Hand-over after the visit to the disk array maker

Their storage controller keeps writes in memory before they reach the disks. They need a replaceable backup battery that runs this memory through a mains failure while it is copied to flash. Volume is 50,000 a year.

**Power**
- The controller draws 16 W, at 5.0 to 7.3 V.
- One copy takes two minutes, but the mains can fail several times in a row. They want 15 minutes in total, still available after two years' service.
- Their charger gives constant current, then holds 7.3 V.
- The battery must cut itself off when shorted, overcharged or run flat. It reports its charge over a serial line, and the controller must be able to read its temperature.
- Air reaches 40 °C. The battery must stay below 60 °C.

**Where it goes**
- It lies on a flat tray between guides 40 mm apart, open at the top. The lid is 30 mm above the tray, and the next part is 155 mm from the header's face.
- The header has 2 x 7 posts on a 2.54 mm grid, 0.64 mm square and 3 mm long, pointing along the tray. Its rows are 6.8 and 9.4 mm above the tray.
- One round M3 standoff, 4.5 mm across and 7.9 mm high, stands on the centre line, 133 mm from the header's face. It is the only fixing point.
- The controller's shock rating allows 170 g here.

**Handling**
- A technician swaps it with the controller on a bench and the lid off: no tools, and nothing that can drop into the electronics.
- Plugging and unplugging can take 40 N. People will push or pull on whatever sticks up, so the fixing must take that force too.
- Some will tighten it with a driver, so it must stand 0.5 N m.

**Design reasoning**

## What the controller fixes

Fifteen minutes at 16 W is 16 x 0.25 = 4 Wh. I assume that the cells lose a fifth of their capacity in two years, so new ones must hold 5 Wh. The highest current comes at the end of discharge: 16 W / 5 V = 3.2 A.

Three mechanical loads matter: 40 N along the tray at the socket, 40 N on the fixing, and 0.5 N m on its thread.

## Two cells that suit a 7.3 V charger

Two lithium iron phosphate cells in series give 6.4 V and are full at 7.3 V, 3.65 V each. Two cobalt-type cells need 8.4 V, so this charger would leave them mostly empty. One cobalt-type cell stays below 5 V and would need a converter.

The 18650 size holds 1,100 mAh, so the pair holds 6.4 x 1.1 = 7.04 Wh. With a fifth lost, that is 5.6 Wh, or 21 minutes at 16 W before losses on the board.

## Fitting 65 mm cells between header and standoff

Each cell is 18.4 mm across and 65 mm long.
- **Stacked,** they are 36.8 mm high, under a 30 mm lid.
- **End to end,** they take 130 of the 133 mm between header and standoff, which leaves no room for a socket and a knob.
- **Side by side,** along the tray, they are 37.0 mm wide with 0.2 mm of tape between them. That fits the guides.

The cells face opposite ways. One strap joins them at the rear, and both outer poles come out at the front, near the socket.

A 34 x 125.5 mm FR4 board, 1.6 mm thick, runs under the cells. The groove between cells and board leaves room for small parts that are not drawn yet: protector, charge gauge and balancers. The board also needs a 5 A fuse and two switches back to back, which are not drawn either. The thermistor bead is glued into the groove, where it touches both cans.

## A steel carrier under the board

The board could slide on the tray by itself, but the socket's solder tails stand 0.8 mm below it, and its top would be too low for the header. So it stands on a galvanised steel carrier, 39.5 mm wide. Standoffs 4 mm high put the board's top at 5.6 mm. A socket 5 mm high then has its rows at 6.8 and 9.4 mm, as the header asks. The tails clear the steel by 2.0 mm.

Three M3 screws hold the board: two near the socket, 21.4 mm apart, and one 100 mm behind them. Three points cannot rock.

At the rear, the carrier bends up into a 27 mm wide tab that reaches over the controller's standoff. The worst load is 40 N at the top of the raised knob, 26.5 mm above the tray. At the lower bend this gives 40 x 25.9 = 1,036 N mm on a section of 27 x 1.2² / 6 = 6.5 mm³, or 160 MPa. Sheet of 0.8 mm would see about 360 MPa and bend. Sheet of 2 mm would add 32 g and bring the module to about 182 g. I choose 1.2 mm.

## Coming off the header before the tab meets the standoff

The module slides back off the posts, then lifts out. The riser behind the board must therefore leave the standoff room. It stands 0.5 mm behind the board, and the module can slide 3.2 mm before the bend under the tab meets the standoff. The posts are 3 mm long, so 0.2 mm is left.

The socket's contacts start 1 mm behind its face, so the posts wipe about 2 mm.

## A thumbscrew that cannot fall and gets out of the way

A loose screw could drop into the electronics. A captive one without a spring would hang 4.4 mm below its seat and strike the standoff as the module slides in. So the screw is captive and sprung.

- **Ferrule:** steel, staked into the tab. Its collar rests on the standoff.
- **Screw:** stainless M3, 15 mm long under its flange. It is pressed into an aluminium knob 11.5 mm across.
- **Knob:** its lip is rolled in under the ferrule's rim with 0.45 mm of overlap all round.
- **Spring:** 0.4 mm wire, about 0.27 N/mm. Pressed 4.7 mm at rest, it lifts the screw with 1.3 N.

At rest the tip is 0.6 mm inside the ferrule. The screw travels 5 mm, of which 4.4 mm is in the thread, about nine turns. Its flange then stops on the ferrule.

At 0.5 N m the clamp load is about 0.5 / (0.2 x 0.003) = 830 N. It runs from screw to ferrule to standoff, so neither knob nor tab carries it. The collar meets the standoff on a ring from 3.6 to 4.5 mm across, 5.7 mm², at 145 MPa; soft steel yields at about 180 MPa. The screw's thread has 5.03 mm², so it sees 165 MPa of pull, or about 320 MPa if the whole torque twists it too. It must therefore be ordered to class A2-70, which yields at 450 MPa.

## Carrying 3.2 A out of the cells

Strap and tabs are nickel-plated steel strip, 10 x 0.3 mm, spot welded to the cells. A 0.8 mm slit at each weld sends the welding current through the can and leaves 2.76 mm² of strip, or 1.2 A/mm². Each end tab steps 3 mm out and goes down through a plated slot, where it is soldered from below.

The socket's contacts are rated at 3 A, so each pole needs at least two.

The strap's foot ends 2.7 mm outside the sleeve. Bare, it would be live there, and a clip or a ring that bridges it to the steel carrier could short a cell past the cut-off and burn someone. So PET tape, 9 mm wide and 0.1 mm thick, runs down the rear end cover, over the foot and its solder, and onto the board.

Fish-paper rings keep the strips off the cans' rims at the positive ends. Fish-paper covers insulate both ends of the pack. A white PVC sleeve, shrunk round board and cells, binds them together and gives the hand something to grip.

## Processes for 50,000 a year

- **Carrier, strap and tabs:** progressive dies. Each piece keeps one thickness, and the carrier's inner bend radius equals its sheet.
- **Ferrule and knob:** turned from bar. Both need ductile metal, for staking and rolling.
- **Screw:** cold headed, with rolled thread and knurl.
- **Rings, covers, tapes and labels:** steel-rule dies, so flat outlines.
- **Sleeve:** cut square from tube and shrunk in hot air.
- **Spring:** coiled, with closed ends.
- **Board:** etched, drilled and reflowed, with all its small parts on top.
- **Bought:** cells, socket, capacitor, thermistor, standoffs and board screws.

## Order of assembly

1. Put spring and screw into the ferrule, press on the knob and roll its lip.
2. Press the standoffs into the carrier and stake the ferrule into the tab.
3. Populate and test the board.
4. Tape the cells together, add the rings, weld strap and tabs, and glue in the thermistor. Welding stays away from the board.
5. Lower the cells onto foam pads on the board. The tabs enter their slots first. Solder.
6. Add the end covers, tape over the strap's foot, shrink the sleeve and apply the labels.
7. Screw the board to the carrier, then run a charge and discharge test.

## Check against the brief

| Target | Verdict |
|---|---|
| 16 W for 15 minutes after two years | To be tested; 21 minutes calculated before board losses |
| 7.3 V charger | Met for a full charge: 3.65 V a cell, if the balancers keep the two equal. Open for two years held at 7.3 V, which ages the cells: their maker must give the loss at 40 °C, or the board must end the charge |
| Cut-off when shorted, overcharged or flat; charge report | Missed so far: the circuit and its layout are still to be worked out and the protector's thresholds to be chosen, then all to be tested |
| Readable temperature | Missed so far: the thermistor touches both cans, but its tracks to the socket are still to be laid out, then to be tested |
| Below 60 °C in 40 °C air | To be tested |
| 40 mm guides | Met: 39.5 mm |
| 30 mm lid | Met: 26.5 mm with the knob up |
| 155 mm length | Met: 139.5 mm, or 142.7 mm when slid back |
| Header and standoff | Heights and positions met; release not secured, with only 0.2 mm to spare, which the play in the board's screw holes can use up. The board must end sooner and the riser move forward, by the sum of the tolerances; then to be tested |
| 170 g | Met: about 150 g, which leaves 20 g for the small parts not drawn yet |
| No tools, nothing loose | Met when tightened by hand; undoing it by hand after a driver has tightened it to 0.5 N m is to be tested |
| 40 N on pack and fixing | To be tested; 160 MPa at the bend is close to the yield of soft sheet, and DX51D guarantees none. The carrier must first change to a grade that does, such as S250GD with 250 MPa |
| 0.5 N m | Clamp load met in the ferrule, 145 of about 180 MPa, and in the screw once it is A2-70, 320 of 450 MPa; the knurl's grip in the knob and the staked ferrule's hold against turning are to be tested |

I accept three weak spots. The module depends on short posts: longer ones would not come free. The sleeve's ends are open, so the module is not sealed. The film will also be thicker and creased there.

design.py (build123d, millimetres) builds the pieces and their assembly, and ends with product, the parts list, where each made piece names the folder of its shop programs. Its other words: bodies: what moves as one, the first standing still; joins: how the copies of a body hold; joints: a tree, each at 0 in the pose drawn; stops: copies that meet at the end of a range; springs: their two ends; order: each copy with the way it comes from, and how far; show: about six seconds of the product at work; stands: false if it is held, hung or bolted down; mounted: what a wall, door or bench holds; part_of: the larger machine; yearly: how many are made in a year; spec: the ratings, loads, sizes and flows of such a product; tools: tool points with their payload; tolerances: datums, sizes and fits that matter, by piece.

FILE: design.py
"""Cache backup battery module: two 18650 LiFePO4 cells in series, 6.4 V, 1100 mAh."""
import math

from build123d import *

# y = 0 is the middle of the cells; the socket faces -y.

# Carrier: it lies on the controller's flat tray, and its long edges slide in the tray's guides
SHEET, BEND_R = 1.2, 1.2
CARRIER_W, CARRIER_FRONT, CARRIER_REAR = 39.5, -67, 51.2
LEAD_X, LEAD_Y = 3, 2.5
TAB_W, TAB_END, TAB_R = 27, 66.5, 5
RISER_Y = 53  # face of the riser that looks at the board
TAB_TOP = 9.5
CORNER_R = 0.6
PILOT_D, PILOT_YS = 4, (-25, 25)  # strip pilots
STANDOFF_D, STANDOFF_H = 5.4, 4  # heavy-wall self-clinching standoff M3

# Board
BOARD_W, BOARD_FRONT, BOARD_REAR = 34, -73, 52.5
BOARD_T = 1.6
BOARD_TOP = STANDOFF_H + BOARD_T
SCREWS = [(-10.7, -55.5), (10.7, -55.5), (0, 44.5)]
SCREW_HOLE, SCREW_PAD = 3.4, 7.6
M3, M3_PITCH = 3, 0.5
HEAD_D, HEAD_H, SCREW_L = 6.3, 1.9, 5  # JIS B 1111 binding head
CROSS_L, CROSS_W = 3.8, 0.9  # cross recess ISO 4757 type H, No. 2
CROSS_ROOT, CROSS_DEPTH, CROSS_POINT = 2.3, 1.6, 0.5  # where the wings meet the point, and the point's depth

# Socket: 2 x 7 on the 2.54 mm grid, for a short header whose posts are 0.64 mm square and 3 mm long
PITCH, WAYS, POST = 2.54, 7, 0.64
SOCKET_W, SOCKET_L, SOCKET_H = 24.4, 8.5, 5  # height and mating face
LEDGE_L, LEDGE_H, CHEEK_W, CHEEK_H = 0.8, 1.2, 2, 3
TAIL, TAIL_HOLE, TAIL_OUT = 0.6, 1, 0.8
TAIL_Y = SOCKET_L + 1.3  # upper row's holes, from the mating face
CONTACT_XS = [(k - (WAYS - 1) / 2) * PITCH for k in range(WAYS)]
ROWS = [(SOCKET_H / 2 + PITCH / 2, TAIL_Y), (SOCKET_H / 2 - PITCH / 2, TAIL_Y - PITCH)]
CAP_AT, CAP_D, CAP_H, CAP_SEAT, CAP_SEAT_H = (1.8, -47.7), 10, 7.7, 10.3, 1  # 10 x 7.7 can

# Pack
CELL_D, CELL_L, BUTTON_D, BUTTON_H = 18.4, 65, 7, 0.5
PAD_W, PAD_L, PAD_T, PAD_R, PAD_SINK = 5, 58, 1, 0.5, 0.2
SEPARATOR_T = 0.2  # tape that joins and insulates the two cans
CELL_ROOM = CELL_D + SEPARATOR_T  # from axis to axis
CELL_X = CELL_ROOM / 2
CELL_UP = PAD_T - PAD_SINK + CELL_D / 2  # axis above the board
CELL_Z = BOARD_TOP + CELL_UP
RING_D, RING_BORE, CARD_T = 18, 8, 0.3
STRIP_T, STRIP_W, STRIP_R, STRAP_L = 0.3, 10, 0.4, 25  # battery strip; 2.8 mm2 beside the slit carry 3.2 A
STRIP_TOP, STRAP_CORNER = CELL_UP + STRIP_W / 2, 1
SLIT_W, SLIT_PAST = 0.8, 3  # a slit runs this far past each cell's axis and sends the welding current through the can
TAIL_W, STRAP_FOOT, LAND_W, LAND_END = 4, 6.2, 4.8, 39.2  # the strap's tail, which only senses and balances, and its land
IRON_W, IRON_END = 8, 35.5  # under the sleeve the land widens for the soldering iron
JOG_Y, JOG_Z = 3, 0.8  # an end tab steps out over the board, so that it can flex, and goes down through a plated slot
SLOT_L, SLOT_W = STRIP_W + 0.8, STRIP_T + 0.4
SLOTS = [(x, -CELL_L / 2 - JOG_Y) for x in (-CELL_X, CELL_X)]
COVER_W, COVER_H, COVER_R = 35, 17, 8
FOOT_TAPE_W, FOOT_TAPE_T, FOOT_TAPE_R = 9, 0.1, 2  # insulates the strap's foot and its land
FOOT_TAPE_TOP, FOOT_TAPE_END = 4, 40.4  # it starts this far up, on the end cover, and ends between the land and the screw's pad
NTC_Y, BEAD_D, LEAD_D, LEAD_HOLE = 0, 2.4, 0.4, 0.7

# Sleeve. Rows: distance past the cells, drop of the top, x of the shoulder's centre
FILM, SLEEVE_PLAY = 0.22, 0.02  # mean thickness once shrunk; the film really lies tight on the cells, thicker and creased at its ends
SHOULDER_R = CELL_ROOM / 2 + SLEEVE_PLAY + FILM
FRONT_ROWS = [(0, 0, CELL_X), (1.5, 0.5, 9), (3.5, 2.8, 8.3), (5.5, 6.5, 7.2), (7.5, 11, 5.8), (9.5, 15, 4.4), (12, 17.8, 3), (16, 18.7, 2)]
REAR_ROWS = [(0, 0, CELL_X), (0.9, 0.5, 9), (1.8, 2.8, 8.4), (2.6, 6.5, 7.5), (3.4, 11, 6.4), (4.3, 15, 5), (5.6, 17.8, 3.6), (8, 18.7, 2.5)]
FRONT_MOUTH, REAR_MOUTH = (-42.5, -48), (36, 40)  # y of the rim: in the middle, at the board's edges
LABEL_T, LABEL_W, LABEL_L, LABEL_R = 0.1, 32, 62.5, 2.5
BLUE_LABEL, BLUE_R, BLUE_AT = 12.7, 1.6, (-10.3, 45.6)

# Captive thumbscrew, ISO metric M3 x 0.5 into the controller's round standoff, 4.5 across, under the tab; z = 0 is the tab's top
# The ferrule's collar seats on that standoff. The module slides back 3.2 before the riser meets it, and is then off the header.
THUMB_Y, FERRULE_D = 60, 7.6
BASE_D, BASE_H, BASE_EDGE = 9.6, 1.2, 0.3  # the flange that stands on the tab
FERRULE_H, TRAVEL = 9, 5
TIP_IN = 0.6  # at rest the screw's tip lies this far inside the ferrule and clears the standoff
FERRULE_BORE, FERRULE_HOLE, LEDGE_Z = 5.6, 3.6, 1.2
RIM_D, RIM_H, FERRULE_EDGE = 8.9, 0.8, 0.2
SHANK_D, COLLAR_D, COLLAR_H = 6.2, 7, 0.4
COLLAR_Z = -SHEET - COLLAR_H
KNOB_D, KNOB_HOLE, KNOB_EDGE = 11.5, 7, 0.3
KNOB_TOP_T, KNOB_SEAT, KNOB_BORE, LIP_BORE = 0.8, 8.8, 9.3, 8
LIP_T, SKIRT_H = 0.5, 1.2
SEAT_L, SEAT_LEAD = 1.8, 0.25  # both end above the flange's underside, so that only steel lands on the ferrule
SKIRT_D = KNOB_BORE + 2 * LIP_T
FLUTES, FLUTE_DEPTH = 36, 0.25
BOSS_D = 6.6
FLANGE_H, NECK_D, NECK_L, NECK_CONE = 2.2, 4, 2.5, 1.2
GRIP, LEAD_IN = 0.08, 0.2  # only the crests of the flange's knurl cut into the knob, by GRIP; the flange's chamfer
FLANGE_Z = FERRULE_H + TRAVEL  # underside of the screw's flange, at rest
LIP_Z = FERRULE_H - RIM_H - LIP_T
KNOB_H = FLANGE_Z + FLANGE_H + KNOB_TOP_T - LIP_Z
THUMB_L = FLANGE_Z - COLLAR_Z - TIP_IN
THREAD_L, THREAD_BLANK = 9, M3 - 0.65 * M3_PITCH
SPRING_D, SPRING_WIRE, SPRING_FREE, SPRING_COILS = 5.1, 0.4, 17.5, 8
SPRING_L = FLANGE_Z - LEDGE_Z

UP = (Align.CENTER, Align.CENTER, Align.MIN)
DOWN = (Align.CENTER, Align.CENTER, Align.MAX)
FROM_FRONT = (Align.CENTER, Align.MIN)


def turned(points):
    """Revolves an outline of (radius, z) about z."""
    with BuildPart() as part:
        with BuildSketch(Plane.XZ):
            with BuildLine():
                Polyline(points, close=True)
            make_face()
        revolve(axis=Axis.Z)
    return part.part


def cross_outline():
    arm = [(CROSS_W, -CROSS_W / 2), (CROSS_L / 2, -CROSS_W / 2), (CROSS_L / 2, CROSS_W / 2), (CROSS_W, CROSS_W / 2)]
    return [(c * x - s * y, s * x + c * y) for c, s in ((1, 0), (0, 1), (-1, 0), (0, -1)) for x, y in arm]


def recess(root):
    """Four wings, root across at their floor, and a seat for the driver's point; z = 0 is the head's top."""
    with BuildPart() as part:
        with BuildSketch():
            Polygon(*cross_outline(), align=None)
        extrude(amount=-CROSS_DEPTH)
        if root < CROSS_L:
            Cone(root / 2, CROSS_L / 2, CROSS_DEPTH, align=DOWN, mode=Mode.INTERSECT)
        with Locations((0, 0, -CROSS_DEPTH)):
            Cone(0, CROSS_W, CROSS_POINT, align=DOWN)
    return part.part


def carrier_outline(end):
    """Half of the carrier's outline as (x, y, corner radius), with the tab ending at y = end."""
    half = CARRIER_W / 2
    return [(half - LEAD_X, CARRIER_FRONT, CORNER_R), (half, CARRIER_FRONT + LEAD_Y, CORNER_R), (half, CARRIER_REAR, CORNER_R),
            (TAB_W / 2, CARRIER_REAR, CORNER_R), (TAB_W / 2, end, TAB_R)]


def mirrored(half):
    return half + [(-x, y, r) for x, y, r in reversed(half)]


def rounded(outline):
    with BuildSketch() as sketch:
        Polygon(*[p[:2] for p in outline], align=None)
        for x, y, r in outline:
            fillet(sketch.vertices().sort_by_distance((x, y))[0], r)
    return sketch.sketch


def make_carrier():
    riser, top = RISER_Y + SHEET / 2, TAB_TOP - SHEET / 2
    with BuildPart() as part:
        with BuildSketch(Plane.YZ):
            with BuildLine():
                FilletPolyline((CARRIER_FRONT, SHEET / 2), (riser, SHEET / 2), (riser, top), (TAB_END, top), radius=BEND_R + SHEET / 2)
            trace(line_width=SHEET)
        extrude(amount=CARRIER_W / 2, both=True)
        extrude(rounded(mirrored(carrier_outline(TAB_END))), amount=TAB_TOP, mode=Mode.INTERSECT)
        with Locations(*SCREWS):
            Hole(STANDOFF_D / 2)
        with Locations(*[(0, y) for y in PILOT_YS]):
            Hole(PILOT_D / 2)
        with Locations((0, THUMB_Y)):
            Hole(SHANK_D / 2)
    return part.part


def make_board():
    with BuildPart() as part:
        with BuildSketch():
            with Locations((0, BOARD_FRONT)):
                Rectangle(BOARD_W, BOARD_REAR - BOARD_FRONT, align=FROM_FRONT)
            with Locations(*SCREWS):
                Circle(SCREW_HOLE / 2, mode=Mode.SUBTRACT)
            with Locations(*[(x, BOARD_FRONT + y) for x in CONTACT_XS for _, y in ROWS]):
                Circle(TAIL_HOLE / 2, mode=Mode.SUBTRACT)
            with Locations((0, NTC_Y - PITCH / 2), (0, NTC_Y + PITCH / 2)):
                Circle(LEAD_HOLE / 2, mode=Mode.SUBTRACT)
            with Locations(*SLOTS):
                SlotOverall(SLOT_L, SLOT_W, mode=Mode.SUBTRACT)
        extrude(amount=BOARD_T)
    return part.part


def make_standoff():
    """Its hexagon head sinks flush into the sheet, which flows into the groove behind it"""
    with BuildPart() as part:
        Cylinder(STANDOFF_D / 2, STANDOFF_H, align=UP)
        Hole(M3 / 2)
    return part.part


def make_board_screw():
    with BuildPart() as part:
        Cylinder(HEAD_D / 2, HEAD_H, align=UP)
        fillet(part.edges().sort_by(Axis.Z)[-1], 0.75 * HEAD_H)
        Cylinder(M3 / 2, SCREW_L, align=DOWN)
        chamfer(part.edges().sort_by(Axis.Z)[0], 0.35)
        add(Pos(Z=HEAD_H) * recess(CROSS_ROOT), mode=Mode.SUBTRACT)
    return part.part


def make_socket():
    """Housing; the origin is the foot of the mating face."""
    with BuildPart() as part:
        with BuildSketch(Plane.YZ):
            Rectangle(SOCKET_L, SOCKET_H, align=Align.MIN)
            Rectangle(SOCKET_L + LEDGE_L, LEDGE_H, align=Align.MIN)
        extrude(amount=SOCKET_W / 2, both=True)
        with Locations(*[(side * (SOCKET_W - CHEEK_W) / 2, SOCKET_L + LEDGE_L / 2) for side in (-1, 1)]):
            Box(CHEEK_W, LEDGE_L, CHEEK_H, align=UP)
        for (z, _), contact in zip(ROWS, map(make_contact, ROWS)):
            with Locations(*[(x, 0) for x in CONTACT_XS]):
                add(contact, mode=Mode.SUBTRACT)
            with BuildSketch(Plane.XZ):
                with Locations(*[(x, z) for x in CONTACT_XS]):
                    Rectangle(2, 2)
            extrude(amount=-0.6, taper=45, mode=Mode.SUBTRACT)
            with Locations(*[(x, 3.5, z) for x in CONTACT_XS]):
                Box(0.8, 7, 0.8, mode=Mode.SUBTRACT)
        with Locations(*[(x + side, SOCKET_L - 1.6, SOCKET_H) for x in CONTACT_XS for side in (-0.8, 0.8)]):
            Box(0.6, 1.4, 0.4, align=DOWN, mode=Mode.SUBTRACT)
    return part.part


def make_contact(row):
    """A box that grips the post, and a tail bent down through the board."""
    z, y = row
    with BuildPart() as part:
        with BuildLine() as path:
            FilletPolyline((0, 6.5, z), (0, y, z), (0, y, -BOARD_T - TAIL_OUT), radius=0.5)
        with BuildSketch(Plane(path.line @ 0, z_dir=path.line % 0)):
            Circle(TAIL / 2)
        sweep()
        with Locations((0, 4, z)):
            Box(1.2, 6, 1.2)
        with Locations((0, 3.6, z)):
            Box(POST, 5.6, POST, mode=Mode.SUBTRACT)
    return part.part


def make_capacitor():
    """The seat's cut corners mark the positive terminal, at -x."""
    with BuildPart() as part:
        Box(CAP_SEAT, CAP_SEAT, CAP_SEAT_H, align=UP)
        chamfer(part.edges().filter_by(Axis.Z).group_by(Axis.X)[0], 1)
        Cylinder(CAP_D / 2, CAP_H, align=UP)
        fillet(part.edges().sort_by(Axis.Z)[-1], 0.6)
        with Locations((0, 0, CAP_H)):
            Hole(0.35 * CAP_D, 0.3)
        Box(CAP_SEAT + 0.5, 0.9, 0.2, align=UP)
    return part.part


def make_cell():
    """The positive button is at +z."""
    with BuildPart() as part:
        with Locations((0, 0, -CELL_L / 2)):
            Cylinder(CELL_D / 2, CELL_L - BUTTON_H, align=UP)
        fillet(part.edges().filter_by(GeomType.CIRCLE), 0.5)
        Cylinder(BUTTON_D / 2, CELL_L / 2, align=UP)
    return part.part


def make_insulating_ring():
    with BuildPart() as part:
        Cylinder(RING_D / 2, CARD_T, align=UP)
        Hole(RING_BORE / 2)
    return part.part


def make_end_cover():
    with BuildPart() as part:
        with BuildSketch():
            RectangleRounded(COVER_W, COVER_H, COVER_R)
        extrude(amount=CARD_T)
    return part.part


def make_tape(thickness):
    with BuildPart() as part:
        with BuildSketch():
            RectangleRounded(PAD_W, PAD_L, PAD_R)
        extrude(amount=thickness)
    return part.part


def make_cell_pad():
    return make_tape(PAD_T)


def make_separator():
    return make_tape(SEPARATOR_T)


def bent_strip(width, *path):
    """Strip along a middle line of (y, z); the cell's end lies at y = 0, the board's top at z = 0."""
    with BuildPart() as part:
        with BuildSketch(Plane.YZ):
            with BuildLine():
                FilletPolyline(*path, radius=STRIP_R + STRIP_T / 2)
            trace(line_width=STRIP_T)
        extrude(amount=width / 2, both=True)
    return part.part


def make_end_tab():
    """Its toe finds the slot before the cells touch their pads, and is soldered from below."""
    with BuildPart() as part:
        add(bent_strip(STRIP_W, (STRIP_T / 2, STRIP_TOP), (STRIP_T / 2, JOG_Z), (JOG_Y, JOG_Z), (JOG_Y, -BOARD_T)))
        with BuildSketch(Plane.XZ):
            with Locations((0, STRIP_TOP)):
                SlotOverall(STRIP_W + 2 * SLIT_PAST, SLIT_W, rotation=90)
        extrude(amount=-STRIP_T, mode=Mode.SUBTRACT)
    return part.part


def make_series_strap():
    middle = STRIP_T / 2
    with BuildPart() as part:
        add(bent_strip(TAIL_W, (STRAP_FOOT, middle), (middle, middle), (middle, CELL_UP - STRIP_W / 2)))
        with BuildSketch(Plane.XZ):
            with Locations((0, CELL_UP)):
                RectangleRounded(STRAP_L, STRIP_W, STRAP_CORNER)
            with Locations((-STRAP_L / 2, CELL_UP), (STRAP_L / 2, CELL_UP)):
                SlotOverall(STRAP_L - 2 * (CELL_X - SLIT_PAST), SLIT_W, mode=Mode.SUBTRACT)
        extrude(amount=-STRIP_T)
    return part.part


def make_foot_tape():
    """It runs down the end cover, over the strap's soldered foot and onto the board; y = 0 is the cell's end."""
    start, corner = STRIP_T + CARD_T, (*FROM_FRONT, Align.MIN)
    with BuildPart() as part:
        with Locations((0, start, 0)):
            Box(FOOT_TAPE_W, FOOT_TAPE_END - CELL_L / 2 - start, FOOT_TAPE_T, align=corner)
        fillet(part.edges().filter_by(Axis.Z).group_by(Axis.Y)[-1], FOOT_TAPE_R)
        with Locations((0, start, 0)):
            Box(TAIL_W + 2 * FOOT_TAPE_T, STRAP_FOOT + FOOT_TAPE_T - start, STRIP_T + FOOT_TAPE_T, align=corner)
            Box(FOOT_TAPE_W, FOOT_TAPE_T, FOOT_TAPE_TOP, align=corner)
        add(make_series_strap(), mode=Mode.SUBTRACT)
    return part.part


def make_thermistor():
    """The bead is glued into the groove between the cells; its leads are soldered and cut flush once the cells are seated."""
    z = CELL_UP - math.sqrt((CELL_D / 2 + BEAD_D / 2) ** 2 - CELL_X**2)
    with BuildPart() as part:
        with Locations((0, 0, z)):
            Cylinder(BEAD_D / 2, PITCH + 1.5, rotation=(90, 0, 0))
        fillet(part.edges().filter_by(GeomType.CIRCLE), 0.5)
        with Locations((0, -PITCH / 2, -BOARD_T), (0, PITCH / 2, -BOARD_T)):
            Cylinder(LEAD_D / 2, z + BOARD_T, align=UP)
    return part.part


def sleeve_section(y, drop, x, grow):
    """The film lies under the board, round its edges, and taut over two round shoulders; z = 0 is the board's top."""
    r, half, z = CELL_ROOM / 2 + grow, BOARD_W / 2 + grow, CELL_UP - drop
    edge = Vector(half - x, grow - z)
    angle = math.degrees(math.atan2(edge.Y, edge.X) + math.acos(r / edge.length))
    with BuildSketch(Plane.XZ.offset(-y)) as sketch:
        with BuildLine():
            arc = CenterArc((x, z), r, angle, 90 - angle)
            side = Polyline((half, -BOARD_T - grow), (half, grow), arc @ 0)
            mirror(about=Plane.YZ)
            Line((-x, z + r), (x, z + r))
            Line((-half, -BOARD_T - grow), side @ 0)
        make_face()
    return sketch.sketch


def sleeve_body(grow):
    start = CELL_L / 2 + 0.6 * grow
    with BuildPart() as part:
        extrude(sleeve_section(0, 0, CELL_X, grow), amount=start, both=True)
        for way, rows in ((-1, FRONT_ROWS), (1, REAR_ROWS)):
            loft([sleeve_section(way * (start + d), drop, x, grow) for d, drop, x in rows])
    return part.part


def make_sleeve():
    """On top the rim is drawn back by the cells; under the board it stays straight"""
    half = BOARD_W / 2 + 1
    with BuildPart() as part:
        add(sleeve_body(SLEEVE_PLAY + FILM))
        add(sleeve_body(SLEEVE_PLAY), mode=Mode.SUBTRACT)
        with BuildSketch(Plane.XY.offset(-BOARD_T)):
            for middle, side in (FRONT_MOUTH, REAR_MOUTH):
                with BuildLine():
                    ThreePointArc((-half, side), (0, middle), (half, side))
                    Polyline((half, side), (half, 2 * side), (-half, 2 * side), (-half, side))
                make_face()
        extrude(amount=2 * CELL_D, mode=Mode.SUBTRACT)
    return part.part


def make_rating_label():
    """It follows the sleeve over both shoulders; z = 0 is its underside in the middle."""
    r = SHOULDER_R
    with BuildPart() as part:
        with BuildSketch(Plane.XZ):
            with Locations((0, -r)):
                SlotCenterToCenter(2 * CELL_X, 2 * (r + LABEL_T))
                SlotCenterToCenter(2 * CELL_X, 2 * r, mode=Mode.SUBTRACT)
        extrude(amount=LABEL_L / 2, both=True)
        with BuildSketch():
            RectangleRounded(LABEL_W, LABEL_L, LABEL_R)
        extrude(amount=r, both=True, mode=Mode.INTERSECT)
    return part.part


def make_direction_label():
    with BuildPart() as part:
        with BuildSketch():
            RectangleRounded(BLUE_LABEL, BLUE_LABEL, BLUE_R)
        extrude(amount=LABEL_T)
    return part.part


def ferrule_body():
    """The outline from the base that seats on the tab, over barrel and rim, to the spring's ledge."""
    base, body, rim, bore = BASE_D / 2, FERRULE_D / 2, RIM_D / 2, FERRULE_BORE / 2
    return [(base, 0), (base, BASE_H - BASE_EDGE), (base - BASE_EDGE, BASE_H), (body, BASE_H), (body, FERRULE_H - RIM_H), (rim, FERRULE_H - RIM_H),
            (rim, FERRULE_H - FERRULE_EDGE), (rim - FERRULE_EDGE, FERRULE_H), (bore, FERRULE_H), (bore, LEDGE_Z), (FERRULE_HOLE / 2, LEDGE_Z)]


def make_ferrule():
    """The shank's end is staked to a flat collar under the tab."""
    shank, collar = SHANK_D / 2, COLLAR_D / 2
    return turned([(FERRULE_HOLE / 2, COLLAR_Z), (collar, COLLAR_Z), (collar, -SHEET), (shank, -SHEET), (shank, 0), *ferrule_body()])

def make_knob():
    """z = 0 is the underside of the rolled lip."""
    r, roof = KNOB_D / 2, KNOB_H - KNOB_TOP_T
    with BuildPart() as part:
        add(turned([(LIP_BORE / 2, 0), (SKIRT_D / 2, 0), (SKIRT_D / 2, SKIRT_H), (r - KNOB_EDGE, SKIRT_H), (r, SKIRT_H + KNOB_EDGE),
                    (r, KNOB_H - KNOB_EDGE), (r - KNOB_EDGE, KNOB_H), (KNOB_HOLE / 2, KNOB_H), (KNOB_HOLE / 2, roof), (KNOB_SEAT / 2, roof),
                    (KNOB_SEAT / 2, roof - SEAT_L), (KNOB_BORE / 2, roof - SEAT_L - SEAT_LEAD), (KNOB_BORE / 2, LIP_T), (LIP_BORE / 2, LIP_T)]))
        fillet(part.edges().group_by(Axis.Z)[0].sort_by(SortBy.RADIUS)[-1], LIP_T)
        with BuildSketch():
            with PolarLocations(r, FLUTES):
                RegularPolygon(FLUTE_DEPTH, 4)
        extrude(amount=KNOB_H, mode=Mode.SUBTRACT)
    return part.part


def screw_head(flange_d):
    flange, boss, top = flange_d / 2, BOSS_D / 2, FLANGE_H + KNOB_TOP_T
    return [(NECK_D / 2, -NECK_L), (NECK_D / 2, 0), (flange, 0), (flange, FLANGE_H - LEAD_IN), (flange - LEAD_IN, FLANGE_H),
            (boss, FLANGE_H), (boss, top - 0.2), (boss - 0.2, top), (0, top)]


def make_captive_screw():
    """z = 0 is the underside of the flange, whose knurled rim drives the knob."""
    tip, run_out = -THUMB_L, THREAD_L - THUMB_L
    with BuildPart() as part:
        add(turned([(0, tip), (M3 / 2 - 0.4, tip), (M3 / 2, tip + 0.4), (M3 / 2, run_out), (THREAD_BLANK / 2, run_out), (THREAD_BLANK / 2, -NECK_L - NECK_CONE), *screw_head(KNOB_SEAT + GRIP)]))
        add(Pos(Z=FLANGE_H + KNOB_TOP_T) * recess(CROSS_L), mode=Mode.SUBTRACT)  # the wings' ends are upright
    return part.part


def make_spring():
    with BuildPart() as part:
        Cylinder(SPRING_D / 2, SPRING_L, align=UP)
        Hole(SPRING_D / 2 - SPRING_WIRE)
    return part.part

if __name__ == "__main__":
    on_board, on_tab = Pos(Z=BOARD_TOP), Pos(0, THUMB_Y, TAB_TOP)
    socket_at = on_board * Pos(Y=BOARD_FRONT)
    cells_at = [Pos(-CELL_X, 0, CELL_Z) * Rot(X=90), Pos(CELL_X, 0, CELL_Z) * Rot(X=-90)]
    standoff, screw, cell, ring, tab, cover, pad = make_standoff(), make_board_screw(), make_cell(), make_insulating_ring(), make_end_tab(), make_end_cover(), make_cell_pad()
    upper, lower = map(make_contact, ROWS)
    assembly = Compound(children=[
        Location() * make_carrier(),  # Carrier-1
        *[Pos(*at) * standoff for at in SCREWS],  # Standoff
        Pos(Z=STANDOFF_H) * make_board(),  # Board-1
        *[on_board * Pos(*at) * Rot(Z=45) * screw for at in SCREWS],  # Board screw
        socket_at * make_socket(),  # Socket-1
        *[socket_at * Pos(X=x) * upper for x in CONTACT_XS],  # Upper contact
        *[socket_at * Pos(X=x) * lower for x in CONTACT_XS],  # Lower contact
        on_board * Pos(*CAP_AT) * make_capacitor(),  # Capacitor-1
        on_board * Pos(Y=NTC_Y) * make_thermistor(),  # Thermistor-1
        *[on_board * Pos(X=x) * pad for x in (-CELL_X, CELL_X)],  # Cell pad
        *[at * cell for at in cells_at],  # Cell
        Pos(-SEPARATOR_T / 2, 0, CELL_Z) * Rot(Y=90) * make_separator(),  # Separator-1
        *[at * Pos(Z=CELL_L / 2 - BUTTON_H) * ring for at in cells_at],  # Insulating ring
        on_board * Pos(Y=CELL_L / 2) * make_series_strap(),  # Series strap-1
        *[on_board * Pos(x, -CELL_L / 2) * Rot(Z=180) * tab for x in (-CELL_X, CELL_X)],  # End tab
        *[Pos(Z=CELL_Z) * Rot(X=turn) * Pos(Z=CELL_L / 2 + STRIP_T) * cover for turn in (90, -90)],  # End cover
        on_board * Pos(Y=CELL_L / 2) * make_foot_tape(),  # Foot tape-1
        on_board * make_sleeve(),  # Sleeve-1
        Pos(Z=CELL_Z + SHOULDER_R) * make_rating_label(),  # Rating label-1
        on_board * Pos(*BLUE_AT) * make_direction_label(),  # Direction label-1
        on_tab * make_ferrule(),  # Ferrule-1
        on_tab * Pos(Z=LEDGE_Z) * make_spring(),  # Spring-1
        on_tab * Pos(Z=FLANGE_Z) * Rot(Z=-20) * make_captive_screw(),  # Captive screw-1
        on_tab * Pos(Z=LIP_Z) * make_knob(),  # Knob-1
    ])


def copies(name, count):
    return [f"{name}-{k + 1}" for k in range(count)]


def made(name, material, finish, **more):
    return {name: {"folder": name.lower().replace(" ", "_"), "material": material, "finish": finish, **more}}


def thread(male, d, start, end):
    return [{"male": male, "d": d, "pitch": M3_PITCH, "from": [0, 0, start], "to": [0, 0, end]}]


SOCKET = "right-angle socket 2 x 7, 2.54 mm, 3 A a contact"
CONTACTS = copies("Upper contact", WAYS) + copies("Lower contact", WAYS)
ABOVE, BELOW, FRONT, REAR = [0, 0, 1], [0, 0, -1], [0, -1, 0], [0, 1, 0]

product = {
    "name": "Cache backup battery module",
    "yearly": 50000,
    "part_of": "disk array controller",
    "stands": False, "mounted": ["Carrier-1"],  # in the guides of the controller's tray
    "pieces": {
        **made("Carrier", "galvanised steel DX51D", "zinc steel"),
        **made("Board", "FR4", "#14602f plastic"),
        **made("Cell pad", "foam", "black foam"),
        **made("Separator", "PET", "white plastic"),
        **made("Insulating ring", "card", "#3f6b5a card"),  # fish paper
        **made("End cover", "card", "#3f6b5a card"),  # fish paper
        **made("Foot tape", "PET", "#d9a521 plastic", set=True),  # cut flat; it takes the steps as it is smoothed down
        **made("Series strap", "steel DC01", "nickel"),  # strap and tabs: battery strip that is sold nickel plated
        **made("End tab", "steel DC01", "nickel"),
        **made("Sleeve", "PVC", "white plastic", set=True),
        **made("Rating label", "PET", "#f1efe6 plastic", set=True),  # stuck on flat; it takes the curve as it is smoothed down
        **made("Direction label", "PET", "#2b3f9e plastic"),
        **made("Ferrule", "cold-heading steel C10C", "nickel", set=True),
        **made("Spring", "stainless steel 304", "stainless steel"),
        **made("Captive screw", "stainless steel 304", "stainless steel", threads=thread(True, M3, THREAD_L - THUMB_L, -THUMB_L)),
        **made("Knob", "aluminium 6061-T4", "#1f56c4 anodised", set=True),
        "Standoff": {"bought": "self-clinching standoff PEM SO-3.5M3-4, M3 through", "material": "steel", "finish": "zinc steel", "threads": thread(False, M3, STANDOFF_H, 0)},
        "Board screw": {"bought": "binding head screw JIS B 1111 M3x5, cross recess, thread lock patch", "material": "steel", "finish": "nickel", "threads": thread(True, M3, 0, -SCREW_L)},
        "Socket": {"bought": SOCKET, "material": "PBT-GF30 V0", "finish": "black plastic"},
        "Upper contact": {"bought": SOCKET, "material": "phosphor bronze", "finish": "tin"},
        "Lower contact": {"bought": SOCKET, "material": "phosphor bronze", "finish": "tin"},
        "Capacitor": {"bought": "electrolytic capacitor 220 uF 16 V, surface mount", "finish": "#16407a plastic", "grams": 0.7},
        "Thermistor": {"bought": "NTC thermistor 10 k, epoxy bead", "finish": "black plastic", "grams": 0.1},
        "Cell": {"bought": "lithium iron phosphate cell 18650, 3.2 V 1100 mAh", "material": "steel", "finish": "#3c8a55 plastic", "grams": 37},
    },
    "bodies": {"module": ["Carrier-1"], "thumbscrew": ["Knob-1", "Captive screw-1"]},
    "joins": [
        *[[copy, "Carrier-1", "press"] for copy in copies("Standoff", 3)],  # clinched
        ["Ferrule-1", "Carrier-1", "stake"],
        ["Captive screw-1", "Knob-1", "press"],  # knurled, and seated against the knob's roof
        *[[copy, "Board-1", "solder"] for copy in CONTACTS + ["Capacitor-1", "Thermistor-1", "Series strap-1", "End tab-1", "End tab-2"]],
        *[join for k in (1, 2) for join in (
            [f"Insulating ring-{k}", f"Cell-{k}", "glue"],
            [f"End tab-{k}", f"Cell-{k}", "weld"],  # resistance spot welds
            ["Series strap-1", f"Cell-{k}", "weld"],
            ["Separator-1", f"Cell-{k}", "glue"],
            ["Thermistor-1", f"Cell-{k}", "glue"],  # a dab of thermal adhesive
            [f"Cell pad-{k}", "Board-1", "glue"],
            [f"Cell pad-{k}", f"Cell-{k}", "glue"],
            ["End cover-1", f"End tab-{k}", "glue"])],
        ["End cover-2", "Series strap-1", "glue"],
        *[["Foot tape-1", copy, "glue"] for copy in ("End cover-2", "Series strap-1", "Board-1")],
        ["Sleeve-1", "Board-1", "crimp"],
        ["Rating label-1", "Sleeve-1", "glue"],
        ["Direction label-1", "Board-1", "glue"],
    ],
    # It sinks freely by TIP_IN; from there it is a screw joint, 0.5 a turn, in the controller's standoff
    "joints": [{"name": "thumbscrew", "type": "turn-slide", "on": "module", "moves": "thumbscrew", "at": [0, THUMB_Y, TAB_TOP], "axis": BELOW, "range": [0, TRAVEL]}],
    "stops": [{"joint": "thumbscrew.slide", "at": 0, "between": ["Knob-1", "Ferrule-1"]},
              {"joint": "thumbscrew.slide", "at": TRAVEL, "between": ["Captive screw-1", "Ferrule-1"]}],
    "springs": [{"copy": "Spring-1", "from": ["module", [0, THUMB_Y, TAB_TOP + LEDGE_Z]], "to": ["thumbscrew", [0, THUMB_Y, TAB_TOP + FLANGE_Z]]}],
    "order": [
        {"group": "thumbscrew", "steps": [
            {"put": ["Ferrule-1"]},
            {"put": ["Spring-1"], "from": ABOVE, "travel": 15},
            {"put": ["Captive screw-1"], "from": ABOVE, "travel": 25},
            {"put": ["Knob-1"], "from": ABOVE, "travel": 15}]},
        {"group": "cells", "steps": [
            {"put": ["Cell-1"]},
            {"put": ["Separator-1"], "from": [1, 0, 0], "travel": 10},
            {"put": ["Cell-2"], "from": [1, 0, 0], "travel": 20},
            {"put": ["Insulating ring-1"], "from": FRONT, "travel": 10},
            {"put": ["Insulating ring-2"], "from": REAR, "travel": 10},
            {"put": ["Series strap-1"], "from": REAR, "travel": 10},
            {"put": copies("End tab", 2), "from": FRONT, "travel": 10},
            {"put": ["Thermistor-1"], "from": BELOW, "travel": 15}]},
        {"group": "pack", "steps": [
            {"put": ["Board-1"]},
            {"put": ["Capacitor-1"], "from": ABOVE, "travel": 10},
            {"put": ["Socket-1", *CONTACTS], "from": ABOVE, "travel": 10},
            {"put": copies("Cell pad", 2), "from": ABOVE, "travel": 10},
            {"put": ["@cells"], "from": ABOVE, "travel": 25},
            {"put": ["End cover-1"], "from": ABOVE, "travel": 25},
            {"put": ["End cover-2"], "from": REAR, "travel": 25},
            {"put": ["Foot tape-1"], "from": ABOVE, "travel": 25},
            {"put": ["Sleeve-1"], "from": REAR, "travel": 110},
            {"put": ["Rating label-1", "Direction label-1"], "from": ABOVE, "travel": 25}]},
        {"put": ["Carrier-1"]},
        {"put": copies("Standoff", 3), "from": BELOW, "travel": 10},
        {"put": ["@thumbscrew"], "from": ABOVE, "travel": 15},
        {"put": ["@pack"], "from": ABOVE, "travel": 30},
        {"put": copies("Board screw", 3), "from": ABOVE, "travel": 25},
    ],
    "show": [{"move": {"thumbscrew.slide": TIP_IN}, "seconds": 0.5},
             {"move": {"thumbscrew.slide": TRAVEL, "thumbscrew.turn": 360 * (TRAVEL - TIP_IN) / M3_PITCH}, "seconds": 2.5},
             {"move": {"thumbscrew.slide": TIP_IN, "thumbscrew.turn": 0}, "seconds": 2.5},
             {"move": {"thumbscrew.slide": 0}, "seconds": 0.5}],
    "tolerances": {"Captive screw": {"features": [{"at": [(KNOB_SEAT + GRIP) / 2, 0, LEAD_IN], "size": [-0.025, 0.02]}]}},
    "spec": {
        "volts": 6.4, "watts": 16, "run_hours": 0.4, "size": [140, 40, 26], "grams": 150,
        "mates": [["Captive screw-1", "M3"], ["Socket-1", "2.54 mm header 2 x 7"]],
        # The controller is drawn from its array first; the module slides off the header and is then lifted out
        "swap": {"pull": REAR, "grip": "Sleeve-1", "release": "thumbscrew", "tools": False, "undo": ["Captive screw-1"]},
        "amps": {"Series strap-1": 3.2, "End tab-1": 3.2, "End tab-2": 3.2},  # 16 W at 5 V, the end of discharge
        "loads": [{"on": "Socket-1", "newtons": 40, "way": REAR}, {"on": "Ferrule-1", "newtons": 40, "way": REAR, "at": [0, THUMB_Y, TAB_TOP + FERRULE_H]}],
    },
}
